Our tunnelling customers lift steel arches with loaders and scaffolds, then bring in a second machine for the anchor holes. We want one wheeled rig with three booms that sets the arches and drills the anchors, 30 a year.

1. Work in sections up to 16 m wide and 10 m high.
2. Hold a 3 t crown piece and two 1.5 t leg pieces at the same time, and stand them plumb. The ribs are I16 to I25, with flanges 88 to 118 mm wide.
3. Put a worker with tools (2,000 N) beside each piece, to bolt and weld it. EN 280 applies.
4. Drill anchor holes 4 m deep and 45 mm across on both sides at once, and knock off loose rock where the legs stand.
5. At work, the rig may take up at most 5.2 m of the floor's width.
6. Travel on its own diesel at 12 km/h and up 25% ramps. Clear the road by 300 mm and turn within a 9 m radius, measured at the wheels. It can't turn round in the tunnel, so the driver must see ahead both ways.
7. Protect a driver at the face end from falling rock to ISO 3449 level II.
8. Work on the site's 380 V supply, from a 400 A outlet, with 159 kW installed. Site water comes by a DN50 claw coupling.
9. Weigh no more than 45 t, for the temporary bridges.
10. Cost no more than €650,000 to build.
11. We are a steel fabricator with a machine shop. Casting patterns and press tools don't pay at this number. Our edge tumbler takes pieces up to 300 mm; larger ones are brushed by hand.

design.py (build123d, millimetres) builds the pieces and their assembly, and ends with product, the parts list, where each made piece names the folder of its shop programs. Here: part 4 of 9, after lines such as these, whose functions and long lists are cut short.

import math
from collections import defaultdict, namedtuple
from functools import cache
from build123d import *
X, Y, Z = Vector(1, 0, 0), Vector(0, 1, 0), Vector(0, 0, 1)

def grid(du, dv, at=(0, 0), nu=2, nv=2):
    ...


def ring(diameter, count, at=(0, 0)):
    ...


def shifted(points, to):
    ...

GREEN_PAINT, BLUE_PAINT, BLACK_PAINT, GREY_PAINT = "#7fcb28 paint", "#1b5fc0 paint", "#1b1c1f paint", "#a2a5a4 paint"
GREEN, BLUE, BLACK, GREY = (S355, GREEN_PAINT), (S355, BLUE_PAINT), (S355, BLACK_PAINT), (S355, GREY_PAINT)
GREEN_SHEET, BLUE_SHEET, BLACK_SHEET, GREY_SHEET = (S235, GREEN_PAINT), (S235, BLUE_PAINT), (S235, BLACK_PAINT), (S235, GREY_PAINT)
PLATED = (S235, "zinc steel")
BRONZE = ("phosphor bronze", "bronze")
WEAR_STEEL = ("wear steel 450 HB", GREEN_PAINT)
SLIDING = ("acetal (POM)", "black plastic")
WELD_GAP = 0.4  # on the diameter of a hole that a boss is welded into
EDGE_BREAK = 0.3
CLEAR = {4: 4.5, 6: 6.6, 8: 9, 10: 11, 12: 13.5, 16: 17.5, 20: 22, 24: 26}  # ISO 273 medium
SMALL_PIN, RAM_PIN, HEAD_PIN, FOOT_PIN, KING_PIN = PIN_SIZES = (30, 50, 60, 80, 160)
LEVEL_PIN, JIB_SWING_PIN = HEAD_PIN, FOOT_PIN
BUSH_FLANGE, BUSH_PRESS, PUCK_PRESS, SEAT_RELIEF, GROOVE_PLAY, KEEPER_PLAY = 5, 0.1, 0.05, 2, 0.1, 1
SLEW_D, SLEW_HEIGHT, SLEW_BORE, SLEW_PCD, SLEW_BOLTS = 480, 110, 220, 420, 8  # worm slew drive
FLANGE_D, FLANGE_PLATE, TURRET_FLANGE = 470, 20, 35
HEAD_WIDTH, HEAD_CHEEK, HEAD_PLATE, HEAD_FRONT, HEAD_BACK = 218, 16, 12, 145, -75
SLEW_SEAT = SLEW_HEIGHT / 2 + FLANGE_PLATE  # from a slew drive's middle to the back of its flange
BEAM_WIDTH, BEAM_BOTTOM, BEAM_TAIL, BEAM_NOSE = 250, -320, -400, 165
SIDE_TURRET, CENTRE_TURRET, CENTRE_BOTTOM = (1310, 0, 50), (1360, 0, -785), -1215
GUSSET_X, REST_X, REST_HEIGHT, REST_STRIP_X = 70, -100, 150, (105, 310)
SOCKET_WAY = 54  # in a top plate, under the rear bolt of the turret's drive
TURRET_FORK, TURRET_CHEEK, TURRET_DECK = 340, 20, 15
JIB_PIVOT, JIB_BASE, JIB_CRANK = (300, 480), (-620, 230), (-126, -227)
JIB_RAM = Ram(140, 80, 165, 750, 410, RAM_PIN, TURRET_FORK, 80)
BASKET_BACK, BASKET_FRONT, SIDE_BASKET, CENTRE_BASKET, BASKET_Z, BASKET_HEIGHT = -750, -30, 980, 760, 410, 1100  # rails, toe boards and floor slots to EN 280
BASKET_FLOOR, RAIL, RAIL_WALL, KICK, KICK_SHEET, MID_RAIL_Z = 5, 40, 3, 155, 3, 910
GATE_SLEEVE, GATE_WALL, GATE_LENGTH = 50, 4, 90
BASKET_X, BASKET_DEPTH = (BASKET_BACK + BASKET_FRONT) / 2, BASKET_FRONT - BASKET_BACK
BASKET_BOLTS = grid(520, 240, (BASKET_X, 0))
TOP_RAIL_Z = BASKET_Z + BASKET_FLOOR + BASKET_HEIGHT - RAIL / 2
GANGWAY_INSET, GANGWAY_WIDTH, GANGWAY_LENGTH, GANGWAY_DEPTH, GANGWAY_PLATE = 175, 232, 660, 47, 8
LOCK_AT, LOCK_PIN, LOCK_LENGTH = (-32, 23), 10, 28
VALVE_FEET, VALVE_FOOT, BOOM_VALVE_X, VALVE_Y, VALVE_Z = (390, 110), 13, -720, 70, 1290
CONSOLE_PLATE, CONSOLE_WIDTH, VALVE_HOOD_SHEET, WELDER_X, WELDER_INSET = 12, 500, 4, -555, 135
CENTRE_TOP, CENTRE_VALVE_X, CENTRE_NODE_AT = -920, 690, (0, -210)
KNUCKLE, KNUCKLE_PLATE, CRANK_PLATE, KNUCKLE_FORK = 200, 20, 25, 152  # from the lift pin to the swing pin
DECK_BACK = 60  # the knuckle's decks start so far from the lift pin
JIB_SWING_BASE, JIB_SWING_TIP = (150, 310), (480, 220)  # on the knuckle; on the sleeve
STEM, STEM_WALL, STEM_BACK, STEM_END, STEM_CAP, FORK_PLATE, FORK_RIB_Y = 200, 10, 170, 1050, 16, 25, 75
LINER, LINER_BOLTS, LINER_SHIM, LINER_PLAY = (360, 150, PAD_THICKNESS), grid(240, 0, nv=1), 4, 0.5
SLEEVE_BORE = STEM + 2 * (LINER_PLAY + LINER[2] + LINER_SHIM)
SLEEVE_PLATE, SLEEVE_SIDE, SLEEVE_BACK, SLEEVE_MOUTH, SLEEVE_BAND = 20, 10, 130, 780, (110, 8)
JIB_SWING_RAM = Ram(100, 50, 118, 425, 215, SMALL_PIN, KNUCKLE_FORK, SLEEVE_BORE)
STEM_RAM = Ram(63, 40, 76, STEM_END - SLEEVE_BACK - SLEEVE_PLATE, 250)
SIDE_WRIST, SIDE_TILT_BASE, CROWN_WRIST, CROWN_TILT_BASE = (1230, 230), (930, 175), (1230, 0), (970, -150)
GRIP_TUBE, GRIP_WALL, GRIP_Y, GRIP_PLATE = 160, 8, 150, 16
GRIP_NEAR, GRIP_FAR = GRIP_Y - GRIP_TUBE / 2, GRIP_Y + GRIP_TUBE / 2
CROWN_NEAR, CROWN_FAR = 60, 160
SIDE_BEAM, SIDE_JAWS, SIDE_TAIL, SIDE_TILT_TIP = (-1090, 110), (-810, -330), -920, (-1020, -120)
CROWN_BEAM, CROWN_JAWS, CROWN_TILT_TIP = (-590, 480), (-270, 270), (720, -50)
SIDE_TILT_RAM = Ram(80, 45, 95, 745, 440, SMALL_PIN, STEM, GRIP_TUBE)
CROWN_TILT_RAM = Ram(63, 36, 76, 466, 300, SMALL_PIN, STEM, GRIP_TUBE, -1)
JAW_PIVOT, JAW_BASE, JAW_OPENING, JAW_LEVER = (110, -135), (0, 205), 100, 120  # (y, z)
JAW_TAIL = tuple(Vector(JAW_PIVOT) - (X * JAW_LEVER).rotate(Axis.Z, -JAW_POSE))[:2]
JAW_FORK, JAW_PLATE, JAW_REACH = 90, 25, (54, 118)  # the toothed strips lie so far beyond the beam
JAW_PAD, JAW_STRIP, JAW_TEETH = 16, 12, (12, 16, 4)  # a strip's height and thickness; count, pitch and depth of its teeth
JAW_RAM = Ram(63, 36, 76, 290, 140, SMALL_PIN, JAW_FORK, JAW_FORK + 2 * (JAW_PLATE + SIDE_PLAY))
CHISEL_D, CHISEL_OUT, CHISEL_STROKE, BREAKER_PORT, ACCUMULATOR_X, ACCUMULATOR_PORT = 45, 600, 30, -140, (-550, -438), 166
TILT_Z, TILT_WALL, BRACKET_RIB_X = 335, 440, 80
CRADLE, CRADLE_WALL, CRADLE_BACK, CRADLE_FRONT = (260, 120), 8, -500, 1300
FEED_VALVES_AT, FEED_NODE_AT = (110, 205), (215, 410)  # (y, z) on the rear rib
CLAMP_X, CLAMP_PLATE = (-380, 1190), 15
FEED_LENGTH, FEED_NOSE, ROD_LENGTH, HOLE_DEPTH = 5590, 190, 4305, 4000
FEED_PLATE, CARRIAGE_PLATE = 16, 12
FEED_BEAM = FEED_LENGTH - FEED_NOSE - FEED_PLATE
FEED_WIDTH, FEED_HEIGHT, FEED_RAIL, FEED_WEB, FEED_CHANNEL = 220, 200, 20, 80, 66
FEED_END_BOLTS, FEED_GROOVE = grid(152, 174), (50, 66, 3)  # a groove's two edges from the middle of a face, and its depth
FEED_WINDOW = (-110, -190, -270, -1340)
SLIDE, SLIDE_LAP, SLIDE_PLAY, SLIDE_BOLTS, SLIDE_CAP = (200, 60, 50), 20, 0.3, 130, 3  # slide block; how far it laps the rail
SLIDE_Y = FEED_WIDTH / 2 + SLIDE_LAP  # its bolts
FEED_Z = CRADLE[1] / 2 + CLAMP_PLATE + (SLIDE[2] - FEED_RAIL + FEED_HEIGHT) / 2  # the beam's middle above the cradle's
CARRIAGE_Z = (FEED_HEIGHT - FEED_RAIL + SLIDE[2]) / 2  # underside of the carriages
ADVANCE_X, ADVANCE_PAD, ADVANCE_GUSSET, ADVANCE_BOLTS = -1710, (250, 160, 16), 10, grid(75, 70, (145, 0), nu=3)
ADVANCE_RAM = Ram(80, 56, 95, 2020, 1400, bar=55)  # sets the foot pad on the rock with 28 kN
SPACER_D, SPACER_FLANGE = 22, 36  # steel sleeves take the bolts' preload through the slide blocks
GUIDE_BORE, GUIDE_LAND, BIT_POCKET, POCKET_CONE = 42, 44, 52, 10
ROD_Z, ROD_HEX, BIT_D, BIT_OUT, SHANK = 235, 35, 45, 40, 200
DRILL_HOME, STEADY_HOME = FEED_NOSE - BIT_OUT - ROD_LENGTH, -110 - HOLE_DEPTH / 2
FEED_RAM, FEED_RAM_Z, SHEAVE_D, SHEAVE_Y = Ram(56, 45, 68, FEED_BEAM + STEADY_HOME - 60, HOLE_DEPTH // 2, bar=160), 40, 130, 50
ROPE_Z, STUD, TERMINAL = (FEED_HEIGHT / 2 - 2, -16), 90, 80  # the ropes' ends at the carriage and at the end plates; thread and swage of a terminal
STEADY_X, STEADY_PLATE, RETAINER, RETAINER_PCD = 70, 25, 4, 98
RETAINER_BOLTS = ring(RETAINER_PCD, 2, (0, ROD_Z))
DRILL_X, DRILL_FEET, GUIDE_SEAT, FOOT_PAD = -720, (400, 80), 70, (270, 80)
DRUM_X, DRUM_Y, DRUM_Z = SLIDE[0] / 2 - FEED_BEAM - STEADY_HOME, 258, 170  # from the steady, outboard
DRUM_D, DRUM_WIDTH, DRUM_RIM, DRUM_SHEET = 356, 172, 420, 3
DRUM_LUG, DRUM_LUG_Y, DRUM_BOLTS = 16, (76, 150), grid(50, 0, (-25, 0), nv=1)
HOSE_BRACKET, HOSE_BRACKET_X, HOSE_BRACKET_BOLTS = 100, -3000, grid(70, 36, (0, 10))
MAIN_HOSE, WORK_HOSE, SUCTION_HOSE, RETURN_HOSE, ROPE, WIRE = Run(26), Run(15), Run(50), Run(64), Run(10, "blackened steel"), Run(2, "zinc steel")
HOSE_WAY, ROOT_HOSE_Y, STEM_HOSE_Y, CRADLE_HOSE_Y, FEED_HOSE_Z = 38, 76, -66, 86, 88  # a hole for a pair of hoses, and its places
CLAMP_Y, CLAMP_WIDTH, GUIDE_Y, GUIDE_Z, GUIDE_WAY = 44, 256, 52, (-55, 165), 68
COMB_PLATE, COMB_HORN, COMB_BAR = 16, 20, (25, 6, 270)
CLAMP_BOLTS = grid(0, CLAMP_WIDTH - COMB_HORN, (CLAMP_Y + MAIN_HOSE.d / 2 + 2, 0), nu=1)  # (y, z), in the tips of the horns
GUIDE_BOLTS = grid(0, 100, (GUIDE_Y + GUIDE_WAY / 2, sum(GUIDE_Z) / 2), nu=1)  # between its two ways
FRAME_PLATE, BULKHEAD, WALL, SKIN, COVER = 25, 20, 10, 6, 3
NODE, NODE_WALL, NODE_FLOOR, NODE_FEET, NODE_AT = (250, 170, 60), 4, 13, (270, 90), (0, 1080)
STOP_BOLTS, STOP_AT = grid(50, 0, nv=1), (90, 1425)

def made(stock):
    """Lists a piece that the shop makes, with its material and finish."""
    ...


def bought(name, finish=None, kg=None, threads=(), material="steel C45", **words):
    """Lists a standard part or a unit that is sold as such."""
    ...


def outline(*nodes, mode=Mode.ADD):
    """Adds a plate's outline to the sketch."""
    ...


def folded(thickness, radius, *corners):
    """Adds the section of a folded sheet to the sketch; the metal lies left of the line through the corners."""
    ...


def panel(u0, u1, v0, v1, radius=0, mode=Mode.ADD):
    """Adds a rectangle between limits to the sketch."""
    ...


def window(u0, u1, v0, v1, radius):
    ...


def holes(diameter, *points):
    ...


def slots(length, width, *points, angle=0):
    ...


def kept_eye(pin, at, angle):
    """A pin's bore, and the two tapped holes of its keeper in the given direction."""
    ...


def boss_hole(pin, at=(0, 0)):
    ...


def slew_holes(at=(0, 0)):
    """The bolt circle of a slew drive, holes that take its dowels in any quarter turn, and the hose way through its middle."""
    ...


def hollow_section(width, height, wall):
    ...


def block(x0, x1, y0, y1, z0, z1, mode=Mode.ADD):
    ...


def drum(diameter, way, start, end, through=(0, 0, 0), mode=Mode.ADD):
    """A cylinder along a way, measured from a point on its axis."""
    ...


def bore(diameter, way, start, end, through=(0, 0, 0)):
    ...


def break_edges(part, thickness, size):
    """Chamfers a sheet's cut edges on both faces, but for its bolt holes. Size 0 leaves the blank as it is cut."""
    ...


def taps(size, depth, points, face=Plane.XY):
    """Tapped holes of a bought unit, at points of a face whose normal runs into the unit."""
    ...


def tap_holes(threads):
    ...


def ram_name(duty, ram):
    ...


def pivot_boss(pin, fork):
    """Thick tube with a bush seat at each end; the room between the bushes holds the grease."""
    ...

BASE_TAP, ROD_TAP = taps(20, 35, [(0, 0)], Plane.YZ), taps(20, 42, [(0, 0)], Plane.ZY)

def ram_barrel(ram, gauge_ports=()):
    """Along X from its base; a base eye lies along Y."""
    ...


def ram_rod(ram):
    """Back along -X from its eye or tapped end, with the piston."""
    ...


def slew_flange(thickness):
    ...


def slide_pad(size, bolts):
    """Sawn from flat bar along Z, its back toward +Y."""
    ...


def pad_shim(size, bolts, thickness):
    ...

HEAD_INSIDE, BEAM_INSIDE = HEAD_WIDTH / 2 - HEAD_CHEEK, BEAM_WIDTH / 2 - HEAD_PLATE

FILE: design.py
@made(GREEN)
def make_centre_head_wall():
    with BuildPart() as part:
        with BuildSketch(Plane.YZ):
            panel(-HEAD_INSIDE, HEAD_INSIDE, CENTRE_BOTTOM + HEAD_PLATE, -100)
            slots(400, 110, (0, -560), angle=90)
            holes(110, (0, -1060))
        extrude(amount=HEAD_PLATE / 2, both=True)
    return part.part


@made(GREEN)
def make_centre_head_bottom():
    with BuildPart() as part:
        with BuildSketch():
            panel(-200, CENTRE_TURRET[0] + BEAM_NOSE, -HEAD_INSIDE, HEAD_INSIDE)
            holes(150, (CENTRE_TURRET[0], 0))
            holes(64, (300, 0), (CENTRE_TURRET[0] - SLEW_PCD / 2, 0))
        extrude(amount=HEAD_PLATE / 2, both=True)
    return part.part


@made(GREEN)
def make_centre_head_top():
    """Runs on under the turret's flange, with a hole for the spanner."""
    with BuildPart() as part:
        with BuildSketch():
            panel(HEAD_FRONT, CENTRE_TURRET[0] - BEAM_NOSE, -HEAD_INSIDE, HEAD_INSIDE)
            holes(SOCKET_WAY, (CENTRE_TURRET[0] - SLEW_PCD / 2, 0))
            holes(CLEAR[16], *grid(*VALVE_FEET, (CENTRE_VALVE_X, 0)))
        extrude(amount=HEAD_PLATE / 2, both=True)
    return part.part


@made(GREEN)
def make_centre_valve_shelf():
    with BuildPart() as part:
        with BuildSketch():
            panel(-300, 300, -HEAD_WIDTH / 2 - 190, HEAD_WIDTH / 2, 10)
            holes(12, *grid(*VALVE_FEET))
            holes(6, *grid(*NODE_FEET, CENTRE_NODE_AT))
        extrude(amount=CONSOLE_PLATE / 2, both=True)
    return part.part


@made(GREEN)
def make_centre_head_nose():
    with BuildPart() as part:
        with BuildSketch(Plane.YZ):
            panel(-HEAD_INSIDE, HEAD_INSIDE, CENTRE_BOTTOM + HEAD_PLATE, CENTRE_TURRET[2] - SLEW_SEAT)
        extrude(amount=HEAD_PLATE / 2, both=True)
    return part.part


@made(GREEN)
def make_head_rest():
    """The centre head stands on it in transport."""
    with BuildPart() as part:
        with BuildSketch():
            hollow_section(GRIP_TUBE, GRIP_TUBE, GRIP_WALL)
        extrude(amount=REST_HEIGHT)
    return part.part


# ---------------------------------------------------------------- turrets and baskets


TURRET_SEAT = SLEW_HEIGHT / 2 + TURRET_FLANGE


@made(GREEN)
def make_turret_flange():
    return slew_flange(TURRET_FLANGE)


@made(GREEN)
def make_turret_cheek():
    with BuildPart() as part:
        with BuildSketch(Plane.XZ):
            outline((-135, TURRET_SEAT), (135, TURRET_SEAT), (*JIB_PIVOT, 85), (60, 520), (BASKET_FRONT + 10, BASKET_Z), (BASKET_BACK, BASKET_Z),
                    (BASKET_BACK, 330), (*JIB_BASE, 75))
            kept_eye(HEAD_PIN, JIB_PIVOT, 180)
            holes(RAM_PIN, JIB_BASE)
            slots(300, 130, (-220, 250))
        extrude(amount=TURRET_CHEEK / 2, both=True)
    return part.part


@made(GREEN)
def make_turret_rib():
    with BuildPart() as part:
        with BuildSketch(Plane.YZ):
            panel(-TURRET_FORK / 2, TURRET_FORK / 2, TURRET_SEAT, TURRET_SEAT + 40)
        extrude(amount=TURRET_CHEEK / 2, both=True)
    return part.part


@made(GREEN)
def make_turret_deck():
    """With ways for a straight key to the slew ring's rear screws."""
    with BuildPart() as part:
        with BuildSketch():
            panel(BASKET_BACK, BASKET_FRONT - 30, -TURRET_FORK / 2, TURRET_FORK / 2)
            holes(12, *BASKET_BOLTS)
            x, y = ring(SLEW_PCD, SLEW_BOLTS)[3]
            holes(50, (-SLEW_PCD / 2, 0))
            slots(130, 50, *grid(0, 2 * (y + 40), (x, 0), nu=1), angle=90)
        extrude(amount=TURRET_DECK / 2, both=True)
    return part.part


@bought(ram_name("position-sensing jib lift", JIB_RAM), BLACK_PAINT)
def make_jib_barrel():
    return ram_barrel(JIB_RAM)


@bought(ram_name("position-sensing jib lift", JIB_RAM), "chrome")
def make_jib_rod():
    return ram_rod(JIB_RAM)


def basket_floor(width):
    with BuildPart() as part:
        with BuildSketch():
            panel(BASKET_BACK, BASKET_FRONT, -width / 2, width / 2)
            holes(CLEAR[12], *BASKET_BOLTS)
            holes(CLEAR[8], *grid(*WELDER_FEET, (WELDER_X, width / 2 - WELDER_INSET)))
            slots(130, 14, *grid(70, width - 220, (-230, 0), 5), angle=90)
        extrude(amount=BASKET_FLOOR)
    return part.part


@made(GREEN)
def make_side_basket_floor():
    return basket_floor(SIDE_BASKET)


@made(GREEN)
def make_centre_basket_floor():
    return basket_floor(CENTRE_BASKET)


@made(GREEN)
def make_basket_post():
    with BuildPart() as part:
        with BuildSketch():
            hollow_section(RAIL, RAIL, RAIL_WALL)
        extrude(amount=BASKET_HEIGHT)
    return part.part


@made(GREEN)
def make_side_basket_rail():
    with BuildPart() as part:
        with BuildSketch():
            hollow_section(RAIL, RAIL, RAIL_WALL)
        extrude(amount=SIDE_BASKET - 2 * RAIL)
    return part.part


@made(GREEN)
def make_centre_basket_rail():
    with BuildPart() as part:
        with BuildSketch():
            hollow_section(RAIL, RAIL, RAIL_WALL)
        extrude(amount=CENTRE_BASKET - 2 * RAIL)
    return part.part


@made(GREEN)
def make_basket_short_rail():
    with BuildPart() as part:
        with BuildSketch():
            hollow_section(RAIL, RAIL, RAIL_WALL)
        extrude(amount=BASKET_DEPTH - 2 * RAIL)
    return part.part


@made(GREEN)
def make_gate_bar():
    with BuildPart() as part:
        with BuildSketch():
            hollow_section(RAIL, RAIL, RAIL_WALL)
        extrude(amount=BASKET_DEPTH - RAIL - GATE_SLEEVE)
    return part.part


@made(GREEN)
def make_gate_sleeve():
    with BuildPart() as part:
        with BuildSketch():
            hollow_section(GATE_SLEEVE, GATE_SLEEVE, GATE_WALL)
        extrude(amount=GATE_LENGTH)
    return part.part


@made(GREEN)
def make_harness_eye():
    # The lanyard stays clipped to it in the basket and on the gangway
    with BuildPart() as part:
        with BuildSketch(Plane.YZ):
            outline((0, -45), (35, 0, 32), (0, 45))
            holes(32, (35, 0))
        extrude(amount=WALL / 2, both=True)
    return part.part


@made(GREEN_SHEET)
def make_basket_post_cap():
    with BuildPart() as part:
        with BuildSketch():
            RectangleRounded(RAIL, RAIL, 2 * RAIL_WALL)
        extrude(amount=KICK_SHEET / 2, both=True)
    return part.part


@made(GREEN_SHEET)
def make_basket_bar():
    with BuildPart() as part:
        with BuildSketch(Plane.XZ):
            panel(-15, 15, BASKET_Z + BASKET_FLOOR, TOP_RAIL_Z + 10)
        extrude(amount=6 / 2, both=True)
    return part.part


@made(GREEN_SHEET)
def make_side_kick_plate():
    with BuildPart() as part:
        with BuildSketch(Plane.YZ):
            panel(-SIDE_BASKET / 2, SIDE_BASKET / 2, BASKET_Z, BASKET_Z + KICK)
        extrude(amount=KICK_SHEET / 2, both=True)
    return part.part


@made(GREEN_SHEET)
def make_short_kick_plate():
    with BuildPart() as part:
        with BuildSketch(Plane.XZ):
            panel(BASKET_BACK, BASKET_FRONT, BASKET_Z, BASKET_Z + KICK)
        extrude(amount=KICK_SHEET / 2, both=True)
    return part.part


@made(GREEN_SHEET)
def make_console_plate():
    """Carries the head's valve bank in front, the node box and stop button behind."""
    with BuildPart() as part:
        with BuildSketch(Plane.YZ):
            panel(-CONSOLE_WIDTH / 2, CONSOLE_WIDTH / 2, MID_RAIL_Z - RAIL / 2, TOP_RAIL_Z + 60)
            holes(12, *grid(*VALVE_FEET, (0, VALVE_Z)))
            holes(6, *grid(*NODE_FEET, NODE_AT))
            holes(CLEAR[6], *shifted(STOP_BOLTS, STOP_AT))
            holes(44, *grid(410, 0, NODE_AT, nv=1))
        extrude(amount=CONSOLE_PLATE / 2, both=True)
    return part.part


@made(GREEN_SHEET)
def make_valve_hood(edge=EDGE_BREAK):
    with BuildPart() as part:
        with BuildSketch(Plane.XZ):
            folded(VALVE_HOOD_SHEET, 6, (185, -50), (155, VALVE_HOOD_SHEET), (0, VALVE_HOOD_SHEET))
        extrude(amount=CONSOLE_WIDTH / 2, both=True)
        break_edges(part, VALVE_HOOD_SHEET, edge)
    return part.part


@made(GREEN)
def make_gangway_lug():
    """Hangs under the middle rail."""
    with BuildPart() as part:
        with BuildSketch(Plane.XZ):
            outline((0, 0, 32), (-GANGWAY_DEPTH, GANGWAY_DEPTH), (-GANGWAY_DEPTH - RAIL, GANGWAY_DEPTH), (-GANGWAY_DEPTH - RAIL, 0))
            holes(SMALL_PIN, (0, 0))
            holes(CLEAR[LOCK_PIN], LOCK_AT)
        extrude(amount=GANGWAY_PLATE / 2, both=True)
    return part.part


@made(GREEN)
def make_gangway_stringer():
    """Folded out, its heel bears under the middle rail; stowed, it leans against the rails and is pinned."""
    with BuildPart() as part:
        with BuildSketch(Plane.XZ):
            outline((-GANGWAY_DEPTH, -90), (-15, -90), (0, 0, 32), (0, GANGWAY_LENGTH), (-GANGWAY_DEPTH, GANGWAY_LENGTH))
            holes(SMALL_PIN, (0, 0))
            holes(CLEAR[LOCK_PIN], LOCK_AT)
        extrude(amount=GANGWAY_PLATE / 2, both=True)
    return part.part


@bought("ball lock pin 10 x 20", "chrome", material="stainless steel 304")
def make_lock_pin():
    with BuildPart() as part:
        drum(LOCK_PIN, Z, -LOCK_LENGTH, 0)
        drum(22, Z, 0, 30)
        chamfer(part.edges().filter_by(GeomType.CIRCLE).sort_by(Axis.Z)[0], 1)
    return part.part


@made(GREEN_SHEET)
def make_gangway_tread():
    """Grit is strewn into its wet paint."""
    with BuildPart() as part:
        with BuildSketch(Plane.YZ):
            panel(GANGWAY_PLATE - GANGWAY_WIDTH / 2, GANGWAY_WIDTH / 2 - GANGWAY_PLATE, -90, GANGWAY_LENGTH)
        extrude(amount=KICK_SHEET / 2, both=True)
    return part.part


@made(GREEN)
def make_gangway_rung():
    with BuildPart() as part:
        with BuildSketch():
            hollow_section(RAIL, RAIL, RAIL_WALL)
        extrude(amount=GANGWAY_WIDTH - 2 * GANGWAY_PLATE)
    return part.part


@made(BLACK_SHEET)
def make_basket_step():
    with BuildPart() as part:
        with BuildSketch(Plane.XZ):
            folded(6, 9, (-190, 0), (-190, -300), (190, -300), (190, 0))
        extrude(amount=70 / 2, both=True)
    return part.part


@bought("proportional valve bank, 8 sections, load sensing, 24 V coils 1.1 A, with hand levers", "zinc steel", 32, material="cast iron")
def make_valve_bank():
    with BuildPart() as part:
        block(-210, 210, -70, 70, 0, VALVE_FOOT)
        block(-172, 172, -55, 55, VALVE_FOOT, 105)
        for x, _ in grid(42, 0, nu=8, nv=1):
            drum(36, Y, -115, 115, (x, 0, 55))
            drum(24, Z, 105, 130, (x, 0, 0))
        with Locations(*grid(*VALVE_FEET)):
            Hole(CLEAR[12] / 2)
    return part.part


WELDER_FEET = (200, 80)
WELDER_TAPS = taps(8, 18, grid(*WELDER_FEET))


@bought("inverter arc welder 380 V 250 A", GREY_PAINT, 14, WELDER_TAPS, "steel DC01")
def make_welder():
    with BuildPart() as part:
        block(-150, 150, -80, 80, 0, 330)
        fillet(part.edges().filter_by(Axis.X), 12)
        block(-90, 90, -12, 12, 330, 370)
        block(-70, 70, -12, 12, 330, 355, Mode.SUBTRACT)
        tap_holes(WELDER_TAPS)
    return part.part


# ---------------------------------------------------------------- jibs

SLEEVE_HALF, LINER_X = SLEEVE_BORE / 2 + SLEEVE_SIDE, SLEEVE_MOUTH - LINER[0] / 2


@made(GREEN)
def make_jib_lift_boss():
    return pivot_boss(HEAD_PIN, TURRET_FORK)


@made(GREEN)
def make_jib_swing_boss():
    return pivot_boss(JIB_SWING_PIN, SLEEVE_BORE)


@made(GREEN)
def make_knuckle_crank():
    """The decks lie in its two steps."""
    with BuildPart() as part:
        with BuildSketch(Plane.XZ):
            step, top = KNUCKLE_FORK / 2, KNUCKLE_FORK / 2 + KNUCKLE_PLATE
            outline((*JIB_CRANK, 56), (DECK_BACK, -top), (DECK_BACK, -step), (130, -step), (130, step), (DECK_BACK, step), (DECK_BACK, top), (0, 0, top))
            boss_hole(HEAD_PIN)
            holes(RAM_PIN, JIB_CRANK)
        extrude(amount=CRANK_PLATE / 2, both=True)
    return part.part


@made(GREEN)
def make_knuckle_deck():
    with BuildPart() as part:
        with BuildSketch():
            outline((DECK_BACK, -85), (KNUCKLE, 0, 92), (235, 120), (*JIB_SWING_BASE, 40), (100, 150), (DECK_BACK, 85))
            boss_hole(JIB_SWING_PIN, (KNUCKLE, 0))
            holes(SMALL_PIN, JIB_SWING_BASE)
        extrude(amount=KNUCKLE_PLATE / 2, both=True)
    return part.part


@bought(ram_name("position-sensing jib swing", JIB_SWING_RAM), BLACK_PAINT)
def make_jib_swing_barrel():
    return ram_barrel(JIB_SWING_RAM)


@bought(ram_name("position-sensing jib swing", JIB_SWING_RAM), "chrome")
def make_jib_swing_rod():
    return ram_rod(JIB_SWING_RAM)


@made(GREEN)
def make_sleeve_plate():
    with BuildPart() as part:
        with BuildSketch():
            outline((0, 0, 85), (SLEEVE_BACK, -SLEEVE_HALF), (SLEEVE_MOUTH, -SLEEVE_HALF), (SLEEVE_MOUTH, SLEEVE_HALF), (540, SLEEVE_HALF),
                    (*JIB_SWING_TIP, 40), (260, SLEEVE_HALF), (SLEEVE_BACK, SLEEVE_HALF))
            kept_eye(JIB_SWING_PIN, (0, 0), 0)
            holes(SMALL_PIN, JIB_SWING_TIP)
            holes(CLEAR[12], *shifted(LINER_BOLTS, (LINER_X, 0)))
            slots(130, 84, (250, 0))
        extrude(amount=SLEEVE_PLATE / 2, both=True)
    return part.part


@made(GREEN)
def make_sleeve_side():
    with BuildPart() as part:
        with BuildSketch(Plane.XZ):
            panel(SLEEVE_BACK, SLEEVE_MOUTH, -SLEEVE_BORE / 2, SLEEVE_BORE / 2)
            holes(CLEAR[12], *shifted(LINER_BOLTS, (LINER_X, 0)))
        extrude(amount=SLEEVE_SIDE / 2, both=True)
    return part.part


@made(GREEN)
def make_sleeve_bulkhead():
    with BuildPart() as part:
        with BuildSketch(Plane.YZ):
            Rectangle(SLEEVE_BORE, SLEEVE_BORE)
            holes(HOSE_WAY, (STEM_HOSE_Y, 0))
            holes(CLEAR[20], (0, 0))
        extrude(amount=SLEEVE_PLATE / 2, both=True)
    return part.part


@made(GREEN)
def make_sleeve_collar():
    with BuildPart() as part:
        with BuildSketch(Plane.YZ):
            RectangleRounded(2 * SLEEVE_HALF + 36, SLEEVE_BORE + 2 * SLEEVE_PLATE + 36, 12)
            Rectangle(2 * SLEEVE_HALF + WELD_GAP, SLEEVE_BORE + 2 * SLEEVE_PLATE + WELD_GAP, mode=Mode.SUBTRACT)
        extrude(amount=HEAD_PLATE / 2, both=True)
    return part.part


@made(GREEN)
def make_sleeve_band():
    with BuildPart() as part:
        with BuildSketch():
            Rectangle(SLEEVE_BAND[0], 2 * SLEEVE_HALF)
        extrude(amount=SLEEVE_BAND[1] / 2, both=True)
    return part.part


@made(GREEN)
def make_fork_rib():
    with BuildPart() as part:
        with BuildSketch(Plane.XZ):
            outline((0, 0), (190, 0), (190, 24), (60, 24))
        extrude(amount=HEAD_PLATE / 2, both=True)
    return part.part


@made(GREEN)
def make_fork_cross_rib():
    with BuildPart() as part:
        with BuildSketch(Plane.YZ):
            panel(HEAD_PLATE / 2 - FORK_RIB_Y, FORK_RIB_Y - HEAD_PLATE / 2, 0, 24)
        extrude(amount=HEAD_PLATE / 2, both=True)
    return part.part


@made(BRONZE)
def make_sleeve_liner():
    return slide_pad(LINER, LINER_BOLTS)


@made(PLATED)
def make_liner_shim():
    """Chosen from 3 to 5 mm sheet to suit the stem as rolled. The bolts then end 4 to 6 mm under the liner's face, which may wear by 2."""
    return pad_shim(LINER, LINER_BOLTS, LINER_SHIM)


@made(GREEN)
def make_jib_stem():
    with BuildPart() as part:
        with BuildSketch():
            hollow_section(STEM, STEM, STEM_WALL)
        extrude(amount=STEM_END - STEM_BACK)
    return part.part


@made(GREEN)
def make_stem_cap():
    with BuildPart() as part:
        with BuildSketch(Plane.YZ):
            Rectangle(STEM, STEM)
            holes(CLEAR[20], (0, 0))
        extrude(amount=STEM_CAP / 2, both=True)
    return part.part


@made(GREEN_SHEET)
def make_stem_guard():
    """Keeps falling rock off the sleeve's mouth."""
    with BuildPart() as part:
        with BuildSketch(Plane.XZ):
            folded(6, 9, (-130, -55), (40, -55), (40, 0))
        extrude(amount=115 / 2, both=True)
    return part.part


@bought(ram_name("position-sensing jib telescope", STEM_RAM), BLACK_PAINT, threads=BASE_TAP)
def make_stem_barrel():
    return ram_barrel(STEM_RAM)

@bought(ram_name("position-sensing jib telescope", STEM_RAM), "chrome", threads=ROD_TAP)
def make_stem_rod():
    return ram_rod(STEM_RAM)


@made(GREEN)
def make_side_fork_plate():
    """Symmetric, so that the gripper hangs on either side."""
    with BuildPart() as part:
        with BuildSketch():
            half = [(SLEEVE_MOUTH + 20, 80), (*SIDE_TILT_BASE, 42), (1110, 190), (*SIDE_WRIST, 62)]
            outline(*((n[0], -n[1], *n[2:]) for n in half), *half[::-1])
            for s in (-1, 1):
                kept_eye(HEAD_PIN, (SIDE_WRIST[0], s * SIDE_WRIST[1]), -90 * s)
                holes(SMALL_PIN, (SIDE_TILT_BASE[0], s * SIDE_TILT_BASE[1]))
            holes(56, (SIDE_WRIST[0], 0))
        extrude(amount=FORK_PLATE / 2, both=True)
    return part.part


@made(GREEN)
def make_crown_fork_plate():
    with BuildPart() as part:
        with BuildSketch():
            outline((SLEEVE_MOUTH + 20, -80), (*CROWN_TILT_BASE, 42), (1080, -115), (*CROWN_WRIST, 62), (1080, 115), (SLEEVE_MOUTH + 120, 115),
                    (SLEEVE_MOUTH + 20, 80))
            kept_eye(HEAD_PIN, CROWN_WRIST, 180)
            holes(SMALL_PIN, CROWN_TILT_BASE)
        extrude(amount=FORK_PLATE / 2, both=True)
    return part.part


# ---------------------------------------------------------------- grippers


@made(GREEN)
def make_wrist_boss():
    return pivot_boss(HEAD_PIN, STEM)


@made(GREEN)
def make_side_gripper_beam():
    with BuildPart() as part:
        with BuildSketch():
            hollow_section(GRIP_TUBE, GRIP_TUBE, GRIP_WALL)
        extrude(amount=SIDE_BEAM[1] - SIDE_BEAM[0])
        bore(36, Y, -GRIP_TUBE, GRIP_TUBE, (0, 0, BREAKER_PORT - SIDE_BEAM[0]))
    return part.part


@made(GREEN)
def make_crown_gripper_beam():
    with BuildPart() as part:
        with BuildSketch():
            hollow_section(CROWN_FAR - CROWN_NEAR, GRIP_TUBE, GRIP_WALL)
        extrude(amount=CROWN_BEAM[1] - CROWN_BEAM[0])
    return part.part


@made(GREEN)
def make_breaker_cheek():
    with BuildPart() as part:
        with BuildSketch():
            outline((0, 0, 72), (SIDE_BEAM[1], GRIP_NEAR - 15), (SIDE_BEAM[1], GRIP_FAR + 20), (-220, GRIP_FAR + 20), (-220, GRIP_NEAR - 15))
            boss_hole(HEAD_PIN)
            holes(36, (10, GRIP_Y), (BREAKER_PORT, GRIP_Y))
        extrude(amount=GRIP_PLATE / 2, both=True)
    return part.part


@made(GREEN)
def make_gripper_tail_plate():
    with BuildPart() as part:
        with BuildSketch():
            outline((*SIDE_TILT_TIP, 40), (SIDE_TAIL, GRIP_NEAR), (SIDE_TAIL, GRIP_FAR + 15), (-1040, GRIP_FAR, 25), (-1130, 120, 30))
            holes(SMALL_PIN, SIDE_TILT_TIP)
        extrude(amount=GRIP_PLATE / 2, both=True)
    return part.part


BREAKER_BOLTS = grid(90, 90)
BREAKER_TAPS = taps(12, 22, BREAKER_BOLTS, Plane.ZY)
BREAKER_NAME = "hydraulic breaker 200 J: percussion cylinder with 45 mm moil point"


@made(GREEN)
def make_breaker_plate():
    with BuildPart() as part:
        with BuildSketch(Plane.YZ):
            Rectangle(GRIP_TUBE + 36, GRIP_TUBE + 2 * GRIP_PLATE)
            holes(CHISEL_D + 7, (0, 0))
            holes(CLEAR[12], *BREAKER_BOLTS)
        extrude(amount=GRIP_PLATE / 2, both=True)
    return part.part


@bought(BREAKER_NAME, BLACK_PAINT, 55, BREAKER_TAPS, "alloy steel 42CrMo4")
def make_breaker():
    with BuildPart() as part:
        block(-520, 0, -65, 65, -65, 65)
        chamfer(part.edges().filter_by(Axis.X), 8)
        bore(CHISEL_D, X, -160, 0)
        bore(CHISEL_D + 16, X, -180 - CHISEL_STROKE, -160)
        tap_holes(BREAKER_TAPS)
    return part.part


@bought(BREAKER_NAME, "blackened steel", material="alloy steel 42CrMo4")
def make_chisel():
    with BuildPart() as part:
        with BuildSketch():
            outline((-180, 0), (CHISEL_OUT, 0), (CHISEL_OUT, 4), (CHISEL_OUT - 80, CHISEL_D / 2 - 0.2), (-160, CHISEL_D / 2 - 0.2),
                    (-160, CHISEL_D / 2 + 7), (-180, CHISEL_D / 2 + 7))
        revolve(axis=Axis.X)
    return part.part


@made(GREEN)
def make_crown_lug():
    with BuildPart() as part:
        with BuildSketch():
            outline((0, 0, 72), (170, CROWN_NEAR), (170, CROWN_FAR - 20), (-170, CROWN_FAR - 20), (-170, CROWN_NEAR))
            boss_hole(HEAD_PIN)
        extrude(amount=GRIP_PLATE / 2, both=True)
    return part.part


@made(GREEN)
def make_crown_horn():
    with BuildPart() as part:
        with BuildSketch():
            outline((385, CROWN_NEAR), (CROWN_BEAM[1], CROWN_NEAR - 25), (*CROWN_TILT_TIP, 40), (CROWN_BEAM[1] + 40, CROWN_FAR - 10), (385, CROWN_FAR - 10))
            holes(SMALL_PIN, CROWN_TILT_TIP)
        extrude(amount=GRIP_PLATE / 2, both=True)
    return part.part


@made(GREEN)
def make_crown_horn_cover():
    with BuildPart() as part:
        with BuildSketch(Plane.XZ):
            Rectangle(220, GRIP_TUBE)
        extrude(amount=8 / 2, both=True)
    return part.part


@made(GREEN)
def make_crown_end_cap():
    with BuildPart() as part:
        with BuildSketch(Plane.YZ):
            RectangleRounded(CROWN_FAR - CROWN_NEAR, GRIP_TUBE, 2 * GRIP_WALL)
        extrude(amount=8 / 2, both=True)
    return part.part


@made(GREEN)
def make_accumulator_bracket():
    with BuildPart() as part:
        with BuildSketch():
            panel(ACCUMULATOR_X[0] - 40, ACCUMULATOR_X[1] + 40, -30, CROWN_NEAR)
            holes(CLEAR[12], *((x, 0) for x in ACCUMULATOR_X))
        extrude(amount=8 / 2, both=True)
    return part.part


ACCUMULATOR_TAP = taps(12, 22, [(0, 0)])


@bought("diaphragm accumulator 0.75 l, 350 bar, on a safety block with 330 bar relief and hand dump valve", BLACK_PAINT, 5.5, ACCUMULATOR_TAP)
def make_accumulator():
    """Keeps the jaws' pressure up. Its block lets the oil off into the jaws' opening line, which the valve section drains to the tank."""
    with BuildPart() as part:
        drum(105, Z, 0, 130)
        fillet(part.edges().filter_by(GeomType.CIRCLE), 32)
        drum(30, Z, 130, 136)
        block(-28, 28, -20, 20, 136, ACCUMULATOR_PORT)
        drum(24, Y, 20, 50, (0, 0, 151))
        tap_holes(ACCUMULATOR_TAP)
    return part.part


@bought(ram_name("position-sensing side gripper tilt", SIDE_TILT_RAM), BLACK_PAINT)
def make_side_tilt_barrel():
    return ram_barrel(SIDE_TILT_RAM)


@bought(ram_name("position-sensing side gripper tilt", SIDE_TILT_RAM), "chrome")
def make_side_tilt_rod():
    return ram_rod(SIDE_TILT_RAM)


@bought(ram_name("position-sensing crown gripper tilt", CROWN_TILT_RAM), BLACK_PAINT)
def make_crown_tilt_barrel():
    return ram_barrel(CROWN_TILT_RAM)


@bought(ram_name("position-sensing crown gripper tilt", CROWN_TILT_RAM), "chrome")
def make_crown_tilt_rod():
    return ram_rod(CROWN_TILT_RAM)


def fixed_jaw(near, far):
    """Slipped over the beam: the fixed jaw, the moving jaw's lug and the cylinder's lug in one."""
    face, tip = JAW_OPENING / 2 + JAW_PAD, far + JAW_REACH[1]
    with BuildPart() as part:
        with BuildSketch(Plane.YZ):
            outline((*JAW_PIVOT, 38), (far + 22, -95), (far + 22, face), (tip, face), (tip, face + 35), (far + 10, face + 105), (*JAW_BASE, 34),
                    (near - 18, 90), (near - 18, -85))
            with Locations(((near + far) / 2, 0)):
                RectangleRounded(far - near + WELD_GAP, GRIP_TUBE + WELD_GAP, 2 * GRIP_WALL, mode=Mode.SUBTRACT)
            holes(SMALL_PIN, JAW_PIVOT, JAW_BASE)
        extrude(amount=JAW_PLATE / 2, both=True)
    return part.part


def moving_jaw(far):
    face, (heel, tip) = -JAW_OPENING / 2 - JAW_PAD, (far + reach for reach in JAW_REACH)
    with BuildPart() as part:
        with BuildSketch(Plane.YZ):
            outline((*JAW_TAIL, 34), (tip - 45, -150, 45), (tip, face), (heel, face), (far + 30, -132), (*JAW_PIVOT, 36))
            holes(SMALL_PIN, JAW_PIVOT, JAW_TAIL)
        extrude(amount=JAW_PLATE / 2, both=True)
    return part.part


@made(GREEN)
def make_side_fixed_jaw():
    return fixed_jaw(GRIP_NEAR, GRIP_FAR)


@made(GREEN)
def make_crown_fixed_jaw():
    return fixed_jaw(CROWN_NEAR, CROWN_FAR)


@made(GREEN)
def make_side_moving_jaw():
    return moving_jaw(GRIP_FAR)


@made(GREEN)
def make_crown_moving_jaw():
    return moving_jaw(CROWN_FAR)


@made(WEAR_STEEL)
def make_jaw_pad():
    """Its teeth bite into the arch's flange; their tips lie at z = 0."""
    with BuildPart() as part:
        with BuildSketch(Plane.XZ):
            count, pitch, depth = JAW_TEETH
            half = count * pitch / 2
            outline((-half, -JAW_PAD), (half, -JAW_PAD), *((half - k * pitch / 2, 0 if k % 2 else -depth) for k in range(2 * count + 1)))
        extrude(amount=JAW_STRIP / 2, both=True)
    return part.part


@bought(ram_name("jaw", JAW_RAM), BLACK_PAINT)
def make_jaw_barrel():
    return ram_barrel(JAW_RAM)


@bought(ram_name("jaw", JAW_RAM), "chrome")
def make_jaw_rod():
    return ram_rod(JAW_RAM)


# ---------------------------------------------------------------- feed positioners


@made(BLACK)
def make_positioner_base():
    with BuildPart() as part:
        with BuildSketch():
            outline((0, 0, FLANGE_D / 2), (FLANGE_D / 2, TILT_WALL), (-FLANGE_D / 2, TILT_WALL))
            slew_holes()
        extrude(amount=FLANGE_PLATE / 2, both=True)
    return part.part


@made(BLACK)
def make_positioner_upright():
    with BuildPart() as part:
        with BuildSketch(Plane.XZ):
            outline((-FLANGE_D / 2, SLEW_SEAT), (FLANGE_D / 2, SLEW_SEAT), (0, TILT_Z, FLANGE_D / 2))
            slew_holes((0, TILT_Z))
        extrude(amount=FLANGE_PLATE / 2, both=True)
    return part.part


@made(BLACK)
def make_positioner_rib():
    with BuildPart() as part:
        with BuildSketch(Plane.YZ):
            outline((-170, SLEW_SEAT), (TILT_WALL - FLANGE_PLATE, SLEW_SEAT), (TILT_WALL - FLANGE_PLATE, 480), (60, 480), (-170, 250))
            holes(12, *grid(*VALVE_FEET, FEED_VALVES_AT))
            holes(6, *grid(*NODE_FEET, FEED_NODE_AT))
        extrude(amount=FLANGE_PLATE / 2, both=True)
    return part.part


@made(BLACK)
def make_cradle_flange():
    with BuildPart() as part:
        with BuildSketch():
            Circle(FLANGE_D / 2)
            slew_holes()
        extrude(amount=FLANGE_PLATE / 2, both=True)
    return part.part


@made(BLACK)
def make_feed_cradle():
    with BuildPart() as part:
        with BuildSketch():
            hollow_section(CRADLE[0], CRADLE[1], CRADLE_WALL)
        extrude(amount=CRADLE_FRONT - CRADLE_BACK)
    return part.part


@made(BLACK)
def make_cradle_end():
    with BuildPart() as part:
        with BuildSketch(Plane.YZ):
            RectangleRounded(*CRADLE, 2 * CRADLE_WALL)
            holes(HOSE_WAY, *grid(2 * CRADLE_HOSE_Y, 0, nv=1))
            holes(CLEAR[20], (0, 0))
        extrude(amount=FEED_PLATE / 2, both=True)
    return part.part


@made(BLACK)
def make_clamp_plate():
    with BuildPart() as part:
        with BuildSketch():
            RectangleRounded(SLIDE[0], 2 * SLIDE_Y + 36, 8)
            holes(12, *grid(SLIDE_BOLTS, 2 * SLIDE_Y))
        extrude(amount=CLAMP_PLATE / 2, both=True)
    return part.part


@made(SLIDING)
def make_slide_block():
    """Its groove runs on a rail of the feed beam; the bolts lie on the X axis."""
    with BuildPart() as part:
        block(-SLIDE[0] / 2, SLIDE[0] / 2, -2 * SLIDE_LAP, SLIDE[1] - 2 * SLIDE_LAP - 2, -SLIDE[2] / 2, SLIDE[2] / 2)
        block(-SLIDE[0], SLIDE[0], -SLIDE[1], SLIDE_PLAY - SLIDE_LAP, -FEED_RAIL / 2 - SLIDE_PLAY, FEED_RAIL / 2 + SLIDE_PLAY, Mode.SUBTRACT)
        with Locations(*grid(SLIDE_BOLTS, 0, nv=1)):
            Hole(SPACER_D / 2)
    return part.part


@bought("knurled steel compression limiter for M12, 22 x 13 x 50, with a 36 x 3 flange", "zinc steel")
def make_slide_spacer():
    """The bolt clamps it to the plate, steel on steel; its flange keeps the block on it."""
    with BuildPart() as part:
        Cylinder(SPACER_D / 2, SLIDE[2])
        chamfer(part.edges().filter_by(GeomType.CIRCLE).sort_by(Axis.Z)[0], 0.5)
        drum(SPACER_FLANGE, Z, SLIDE[2] / 2, SLIDE[2] / 2 + SLIDE_CAP)
        Hole(13 / 2)
    return part.part


@bought(ram_name("position-sensing feed advance", ADVANCE_RAM), BLACK_PAINT, threads=BASE_TAP)
def make_advance_barrel():
    return ram_barrel(ADVANCE_RAM)


@bought(ram_name("position-sensing feed advance", ADVANCE_RAM), "chrome", threads=ROD_TAP)
def make_advance_rod():
    return ram_rod(ADVANCE_RAM)


# ---------------------------------------------------------------- feeds and drills


def feed_section():
    """The extrusion's outline and its one void: four rails, grooved faces, and a channel on top for the feed cylinder."""
    y, z, (near, far, depth) = FEED_WIDTH / 2, FEED_HEIGHT / 2, FEED_GROOVE
    groove = [(near, 0), (near + depth, depth), (far - depth, depth), (far, 0)]
    web = [(FEED_WEB - v, -u) for u, v in groove[::-1]] + [(FEED_WEB - v, u) for u, v in groove]
    half = [*((u, v - z) for u, v in groove), (y, -z), (y, FEED_RAIL - z), (FEED_WEB, FEED_RAIL - z), *web, (FEED_WEB, z - FEED_RAIL), (y, z - FEED_RAIL),
            (y, z), (FEED_CHANNEL, z), (FEED_CHANNEL, -32)]
    void = [(FEED_CHANNEL, FEED_RAIL - z), (FEED_CHANNEL, -44), (-FEED_CHANNEL, -44), (-FEED_CHANNEL, FEED_RAIL - z)]
    return half + [(-u, v) for u, v in half[::-1]], void


@made(("aluminium 6061-T6", "aluminium"))
def make_feed_beam():
    # The slides run on its bare rails, without clipped wear strips
    with BuildPart() as part:
        skin, void = feed_section()
        with BuildSketch():
            outline(*skin)
            outline(*void, mode=Mode.SUBTRACT)
        extrude(amount=-FEED_BEAM)
        for point in FEED_END_BOLTS:
            bore(12, Z, -22, 0, point)
            bore(12, Z, -FEED_BEAM, 22 - FEED_BEAM, point)
        for along, across in ADVANCE_BOLTS:
            bore(12, Y, -FEED_HEIGHT / 2, FEED_RAIL - FEED_HEIGHT / 2, (across, 0, ADVANCE_X + along))
        for along, up in HOSE_BRACKET_BOLTS:
            bore(8, X, -FEED_WEB, FEED_WEB, (0, up, HOSE_BRACKET_X + along))
        for along in FEED_WINDOW:
            bore(52, Y, -FEED_HEIGHT / 2, FEED_RAIL - FEED_HEIGHT / 2, (0, 0, along))
    return part.part


@made(BLACK)
def make_advance_pad():
    with BuildPart() as part:
        with BuildSketch():
            panel(0, ADVANCE_PAD[0], -ADVANCE_PAD[1] / 2, ADVANCE_PAD[1] / 2, 8)
            holes(CLEAR[12], *ADVANCE_BOLTS)
        extrude(amount=ADVANCE_PAD[2] / 2, both=True)
    return part.part


LUG_ROOT, LUG_HALF = -FEED_HEIGHT / 2 - ADVANCE_PAD[2], ADVANCE_PAD[1] / 2 - 10


@made(BLACK)
def make_advance_lug():
    with BuildPart() as part:
        with BuildSketch(Plane.YZ):
            outline((LUG_HALF, LUG_ROOT), (-LUG_HALF, LUG_ROOT), *((s * (LUG_HALF - 20), -FEED_Z - 20, 20) for s in (-1, 1)))
            holes(CLEAR[20], (0, -FEED_Z))
        extrude(amount=FLANGE_PLATE / 2, both=True)
    return part.part


@made(BLACK)
def make_advance_gusset():
    with BuildPart() as part:
        with BuildSketch(Plane.XZ):
            end = ADVANCE_PAD[0] - 10
            outline((FLANGE_PLATE, LUG_ROOT), (FLANGE_PLATE, -FEED_Z - 20), (FLANGE_PLATE + 20, -FEED_Z - 20), (end, LUG_ROOT - 12), (end, LUG_ROOT))
        extrude(amount=ADVANCE_GUSSET / 2, both=True)
    return part.part


@made(BLACK)
def make_feed_rear_plate():
    with BuildPart() as part:
        with BuildSketch(Plane.YZ):
            panel(-FEED_WIDTH / 2 - 5, FEED_WIDTH / 2 + 5, -FEED_HEIGHT / 2 - 12, CARRIAGE_Z + CARRIAGE_PLATE + 3, 10)
            holes(CLEAR[12], *FEED_END_BOLTS)
            holes(CLEAR[16], (SHEAVE_Y, ROPE_Z[1]))
            holes(CLEAR[20], (0, FEED_RAM_Z))
            holes(HOSE_WAY, (0, FEED_HOSE_Z))
        extrude(amount=FEED_PLATE / 2, both=True)
    return part.part


@made(GREY)
def make_feed_front_plate():
    with BuildPart() as part:
        with BuildSketch(Plane.YZ):
            outline((-120, -115), (120, -115), (120, 110), (0, ROD_Z, 95), (-120, 110))
            holes(CLEAR[12], *FEED_END_BOLTS)
            holes(CLEAR[16], (-SHEAVE_Y, ROPE_Z[1]))
            holes(GUIDE_SEAT - 14, (0, ROD_Z))
        extrude(amount=FEED_PLATE / 2, both=True)
    return part.part


GUIDE_LENGTH, PAD_DISC = FEED_NOSE - FOOT_PAD[1] - FEED_PLATE, 12
FOOT_PAD_BOLTS = grid(140, 140)
FOOT_PAD_TAPS = taps(12, 25, FOOT_PAD_BOLTS, Plane.YZ)


def guide_housing(length):
    with BuildPart() as part:
        drum(GUIDE_SEAT + 30, Z, 0, length)
        bore(GUIDE_SEAT, Z, 0, length)
    return part.part


@made(GREY)
def make_front_guide_housing():
    return guide_housing(GUIDE_LENGTH)


@made(GREY)
def make_guide_gusset():
    with BuildPart() as part:
        with BuildSketch():
            outline((0, GUIDE_SEAT / 2 + 15), (GUIDE_LENGTH - PAD_DISC, GUIDE_SEAT / 2 + 15), (GUIDE_LENGTH - PAD_DISC, 125), (0, 85))
        extrude(amount=8 / 2, both=True)
    return part.part


@made(GREY)
def make_front_plate_rib():
    """Leads the foot pad's thrust down to the beam."""
    with BuildPart() as part:
        with BuildSketch(Plane.XZ):
            outline((0, -FEED_HEIGHT / 2), (8, -FEED_HEIGHT / 2), (GUIDE_LENGTH - PAD_DISC, ROD_Z - 125), (GUIDE_LENGTH - PAD_DISC, ROD_Z - 60), (0, ROD_Z - 60))
        extrude(amount=8 / 2, both=True)
    return part.part


@made(GREY)
def make_pad_disc():
    with BuildPart() as part:
        with BuildSketch(Plane.YZ):
            Circle(FOOT_PAD[0] / 2)
            holes(GUIDE_SEAT + 30 + WELD_GAP, (0, 0))
            holes(CLEAR[12], *FOOT_PAD_BOLTS)
        extrude(amount=PAD_DISC / 2, both=True)
    return part.part


@bought("feed foot pad, rubber with bonded M12 inserts", "#8e9496 rubber", 5, FOOT_PAD_TAPS, "rubber NR")
def make_feed_foot_pad():
    with BuildPart() as part:
        drum(FOOT_PAD[0], X, 0, FOOT_PAD[1])
        fillet(part.edges().filter_by(GeomType.CIRCLE).sort_by(Axis.X)[-1], 12)
        bore(GUIDE_SEAT - 10, X, 0, FOOT_PAD[1])
        tap_holes(FOOT_PAD_TAPS)
    return part.part


def guide_bush(length):
    """Pressed in, and shut in at both ends."""
    with BuildPart() as part:
        drum(GUIDE_SEAT + BUSH_PRESS, Z, 0, length)
        bore(GUIDE_BORE, Z, 0, length)
    return part.part


@made(SLIDING)
def make_front_guide_bush():
    with BuildPart() as part:
        add(guide_bush(GUIDE_LENGTH))
        with Locations((0, 0, GUIDE_LAND + POCKET_CONE / 2)):
            Cone(GUIDE_BORE / 2, BIT_POCKET / 2, POCKET_CONE, mode=Mode.SUBTRACT)
        with Locations((0, 0, GUIDE_LENGTH)):
            Hole(BIT_POCKET / 2, GUIDE_LENGTH - GUIDE_LAND - POCKET_CONE)
    return part.part


@made(SLIDING)
def make_steady_bush():
    return guide_bush(STEADY_PLATE)


@made(PLATED)
def make_bush_retainer():
    with BuildPart() as part:
        with BuildSketch(Plane.YZ):
            with Locations((0, ROD_Z)):
                Circle(62)
            holes(GUIDE_SEAT - 14, (0, ROD_Z))
            holes(CLEAR[8], *RETAINER_BOLTS)
        extrude(amount=RETAINER / 2, both=True)
    return part.part


@made(GREY)
def make_steady_carriage():
    """Carries the steady, or the hose drum of either hand; inboard it ends with its slide block, to pass the tilt drive."""
    with BuildPart() as part:
        with BuildSketch():
            inboard, outboard = FEED_WIDTH / 2 + SLIDE[1] - SLIDE_LAP - 2, DRUM_LUG_Y[1] + DRUM_LUG / 2
            with Locations((0, (outboard - inboard) / 2)):
                RectangleRounded(SLIDE[0], inboard + outboard, 8)
            holes(12, *grid(SLIDE_BOLTS, 2 * SLIDE_Y))
            holes(CLEAR[12], *DRUM_BOLTS, (-DRUM_BOLTS[0][0], 0))
        extrude(amount=CARRIAGE_PLATE / 2, both=True)
    return part.part


@made(GREY)
def make_steady_plate():
    with BuildPart() as part:
        with BuildSketch(Plane.YZ):
            outline((-80, CARRIAGE_Z + CARRIAGE_PLATE), (80, CARRIAGE_Z + CARRIAGE_PLATE), (0, ROD_Z, 65))
            holes(GUIDE_SEAT, (0, ROD_Z))
            holes(8, *ring(RETAINER_PCD, 4, (0, ROD_Z)))
        extrude(amount=STEADY_PLATE / 2, both=True)
    return part.part


@made(GREY)
def make_steady_tongue():
    """Reaches down into the channel, to the feed cylinder."""
    with BuildPart() as part:
        with BuildSketch(Plane.YZ):
            outline((36, CARRIAGE_Z), (-36, CARRIAGE_Z), (0, FEED_RAM_Z, 36))
            holes(CLEAR[20], (0, FEED_RAM_Z))
        extrude(amount=FLANGE_PLATE / 2, both=True)
    return part.part


@made(BLACK)
def make_drill_carriage():
    """Its two tongues end the stroke, at the hose drum's carriage and at the steady."""
    with BuildPart() as part:
        with BuildSketch():
            RectangleRounded(3 * SLIDE[0], 2 * SLIDE_Y + 36, 8)
            home = DRILL_HOME + DRILL_X
            panel(SLIDE[0] - FEED_BEAM - home, STEADY_HOME - SLIDE[0] / 2 - FEED_RAM.stroke - home, -40, 40, 8)
            holes(12, *(p for s in (-1, 1) for p in grid(SLIDE_BOLTS, 2 * SLIDE_Y, (s * SLIDE[0], 0))))
            holes(CLEAR[16], *grid(*DRILL_FEET))
        extrude(amount=CARRIAGE_PLATE / 2, both=True)
    return part.part


@made(BLACK)
def make_rope_anchor():
    with BuildPart() as part:
        with BuildSketch(Plane.YZ):
            panel(-FEED_CHANNEL + 2, FEED_CHANNEL - 2, FEED_RAM_Z + FEED_RAM.tube / 2 + 4, CARRIAGE_Z)
            holes(CLEAR[16], *grid(2 * SHEAVE_Y, 0, (0, ROPE_Z[0]), nv=1))
        extrude(amount=FEED_PLATE / 2, both=True)
    return part.part


@made(BLACK)
def make_hose_drum_lug():
    with BuildPart() as part:
        with BuildSketch(Plane.XZ):
            outline((-46, CARRIAGE_Z + CARRIAGE_PLATE), (46, CARRIAGE_Z + CARRIAGE_PLATE), (0, DRUM_Z, 45))
            holes(LEVEL_PIN, (0, DRUM_Z))
        extrude(amount=DRUM_LUG / 2, both=True)
    return part.part


@made(BLACK_SHEET)
def make_hose_drum_cheek():
    with BuildPart() as part:
        with BuildSketch():
            Circle(DRUM_RIM / 2)
            boss_hole(HEAD_PIN)
            holes(90, *ring(230, 6))
        extrude(amount=DRUM_SHEET / 2, both=True)
    return part.part


@made(BLACK_SHEET)
def make_hose_drum_shell():
    with BuildPart() as part:
        drum(DRUM_D, Z, 0, DRUM_WIDTH)
        bore(DRUM_D - 2 * DRUM_SHEET, Z, 0, DRUM_WIDTH)
    return part.part


@made(BLACK_SHEET)
def make_hose_bracket():
    """Holds the drill's hoses at mid-beam; the drum keeps them taut from there."""
    with BuildPart() as part:
        with BuildSketch(Plane.YZ):
            folded(SKIN, 9, (FEED_WEB, 45), (FEED_WEB, -CLAMP_Y - SKIN), (DRUM_Y + CLAMP_WIDTH / 2, -CLAMP_Y - SKIN))
        extrude(amount=HOSE_BRACKET / 2, both=True)
        for x, z in HOSE_BRACKET_BOLTS:
            bore(CLEAR[8], Y, FEED_WEB, FEED_WEB + SKIN, (x, 0, z))
    return part.part


STUD_THREAD = [taps(16, STUD, [(0, 0)], Plane.XY.offset(-STUD / 2))[0] | {"male": True}]


@bought("swaged rope terminal for 10 mm rope, M16 x 90", "zinc steel", threads=STUD_THREAD, material="alloy steel 42CrMo4")
def make_rope_terminal():
    with BuildPart() as part:
        drum(16, Z, -STUD / 2, STUD / 2)
        drum(20, Z, STUD / 2, STUD / 2 + TERMINAL)
    return part.part


SHEAVES_X = (70, FEED_RAM.closed - 90)  # from the barrel's base
FEED_RAM_NAME = ram_name("position-sensing rope feed", FEED_RAM) + " and a sheave at each end"
BARREL_X = FEED_RAM.closed - FEED_BEAM - STEADY_HOME  # its base, from the steady
DRUM_TAPS = taps(12, 24, [(y, BARREL_X - DRUM_X - x) for x, y in DRUM_BOLTS], Plane.YX.offset(FEED_RAM_Z - CARRIAGE_Z))


@bought(FEED_RAM_NAME, BLACK_PAINT, 40, BASE_TAP + DRUM_TAPS)
def make_feed_barrel():
    """The barrel travels; ropes over its sheaves move the drill twice as far."""
    with BuildPart() as part:
        end = FEED_RAM.closed - 20
        drum(FEED_RAM.tube, X, 0, end)
        for x, way in zip(SHEAVES_X, OUT_Y):
            drum(40, way, 0, SHEAVE_Y + 7, (x, 0, 0))
            drum(SHEAVE_D - ROPE.d, way, SHEAVE_Y - 7, SHEAVE_Y + 7, (x, 0, 0))
        block(end - 96, end - 14, -20, 20, 0, CARRIAGE_Z - FEED_RAM_Z)
        bore(FEED_RAM.bore, X, end - 140 - FEED_RAM.stroke, end - 100)
        bore(FEED_RAM.rod, X, end - 100, end)
        tap_holes(BASE_TAP + DRUM_TAPS)
    return part.part


@bought(FEED_RAM_NAME, "chrome", threads=ROD_TAP)
def make_feed_rod():
    with BuildPart() as part:
        drum(FEED_RAM.rod - 0.4, X, -120 - FEED_RAM.stroke, 0)
        drum(FEED_RAM.bore - 0.6, X, -160 - FEED_RAM.stroke, -120 - FEED_RAM.stroke)
        tap_holes(ROD_TAP)
    return part.part


def rope_thread(male, size, start, end):
    """An R32 or R38 rope thread (ISO 10208) along X."""
    return {"male": male, "d": size, "pitch": 12.7, "from": (start, 0, 0), "to": (end, 0, 0)}


DRILL_NAME = "hydraulic rock drill 18 kW, 60 Hz, rotation motor 800 N m, 300 rpm, R38 shank"
DRILL_SOLE = CARRIAGE_Z + CARRIAGE_PLATE - ROD_Z
DRILL_TAPS = taps(16, 30, grid(*DRILL_FEET, (DRILL_X, 0)), Plane.XY.offset(DRILL_SOLE))
THREAD_LENGTH = 80


@bought(DRILL_NAME, "#24498f paint", 170, DRILL_TAPS, "alloy steel 42CrMo4")
def make_rock_drill():
    """Flushing head, gear housing, percussion cylinder, rotation motor, two accumulators and side bolts."""
    with BuildPart() as part:
        block(-1080, -400, -85, 85, DRILL_SOLE, 75)
        chamfer(part.edges().filter_by(Axis.X), 18)
        drum(120, X, -400, -SHANK)
        drum(190, X, -520, -330)
        block(-520, -410, -65, 65, 0, 170)
        drum(110, X, -760, -520, (0, 0, 118))
        drum(130, X, -1150, -1080)
        for way in OUT_Y:
            drum(140, way, 80, 135, (-900, 0, -5))
            drum(26, X, -800, -380, way * 90)
        bore(46, X, -SHANK - 150, -SHANK)
        bore(61, X, -SHANK - 181, -SHANK - 149)
        tap_holes(DRILL_TAPS)
    return part.part


@bought(DRILL_NAME, "blackened steel", threads=[rope_thread(True, 38, 0, -THREAD_LENGTH)], material="alloy steel 42CrMo4")
def make_shank_adapter():
    with BuildPart() as part:
        drum(38, X, -THREAD_LENGTH, 0)
        drum(45.6, X, -SHANK - 150, -THREAD_LENGTH)
        drum(60, X, -SHANK - 180, -SHANK - 150)
    return part.part


@bought("coupling sleeve R38", "blackened steel", threads=[rope_thread(False, 38, s * THREAD_LENGTH, 0) for s in (-1, 1)], material="alloy steel 42CrMo4")
def make_rod_coupling():
    with BuildPart() as part:
        drum(55, X, -THREAD_LENGTH, THREAD_LENGTH)
        bore(38, X, -THREAD_LENGTH, THREAD_LENGTH)
    return part.part


@bought("drifter rod R38-H35-R32 x 4305", "blackened steel", threads=[rope_thread(True, 38, 0, THREAD_LENGTH),
        rope_thread(True, 32, ROD_LENGTH, ROD_LENGTH - THREAD_LENGTH)], material="alloy steel 42CrMo4")
def make_drill_rod():
    with BuildPart() as part:
        with BuildSketch(Plane.YZ.offset(THREAD_LENGTH)):
            RegularPolygon(ROD_HEX / 2, 6, major_radius=False)
        extrude(amount=ROD_LENGTH - 2 * THREAD_LENGTH)
        drum(38, X, 0, THREAD_LENGTH)
        drum(32, X, ROD_LENGTH - THREAD_LENGTH, ROD_LENGTH)
        bore(9, X, 0, ROD_LENGTH)
    return part.part


@bought("button bit R32, 45 mm, carbide buttons", "blackened steel", threads=[rope_thread(False, 32, 5 - THREAD_LENGTH, 0)], material="alloy steel 42CrMo4")
def make_button_bit():
    with BuildPart() as part:
        drum(BIT_D - 3, X, 5 - THREAD_LENGTH, 10)
        drum(BIT_D, X, 10, BIT_OUT - 6)
        for y, z in ring(30, 6):
            drum(9, X, BIT_OUT - 6, BIT_OUT, (0, y, z))
        bore(32, X, -THREAD_LENGTH, 0)
        bore(7, X, 0, BIT_OUT)
    return part.part


# ---------------------------------------------------------------- hose fittings and sensors


def comb_taps(bolts):
    for y, z in bolts:
        bore(8, -Y, 0, 16, (0, y, z))


@made(GREEN)
def make_hose_guide():
    """Stands on the boom's wall; two bundles lie in it."""
    top, low, high = GUIDE_BOLTS[0][0], GUIDE_Z[0] - GUIDE_WAY / 2 - COMB_HORN, GUIDE_Z[1] + GUIDE_WAY / 2 + COMB_HORN
    with BuildPart() as part:
        with BuildSketch(Plane.YZ):
            outline((0, low), (top, low), (top, high), (40, high - 40, 40))
            slots(2 * GUIDE_WAY, GUIDE_WAY, *((top, z) for z in GUIDE_Z))
        extrude(amount=COMB_PLATE / 2, both=True)
        comb_taps(GUIDE_BOLTS)
    return part.part


@made(GREEN)
def make_hose_clamp():
    """Holds eight hoses in a row."""
    with BuildPart() as part:
        with BuildSketch(Plane.YZ):
            panel(0, CLAMP_BOLTS[0][0], -CLAMP_WIDTH / 2, CLAMP_WIDTH / 2)
            window(CLAMP_Y - MAIN_HOSE.d / 2, 2 * CLAMP_Y, COMB_HORN - CLAMP_WIDTH / 2, CLAMP_WIDTH / 2 - COMB_HORN, 10)
        extrude(amount=COMB_PLATE / 2, both=True)
        comb_taps(CLAMP_BOLTS)
    return part.part
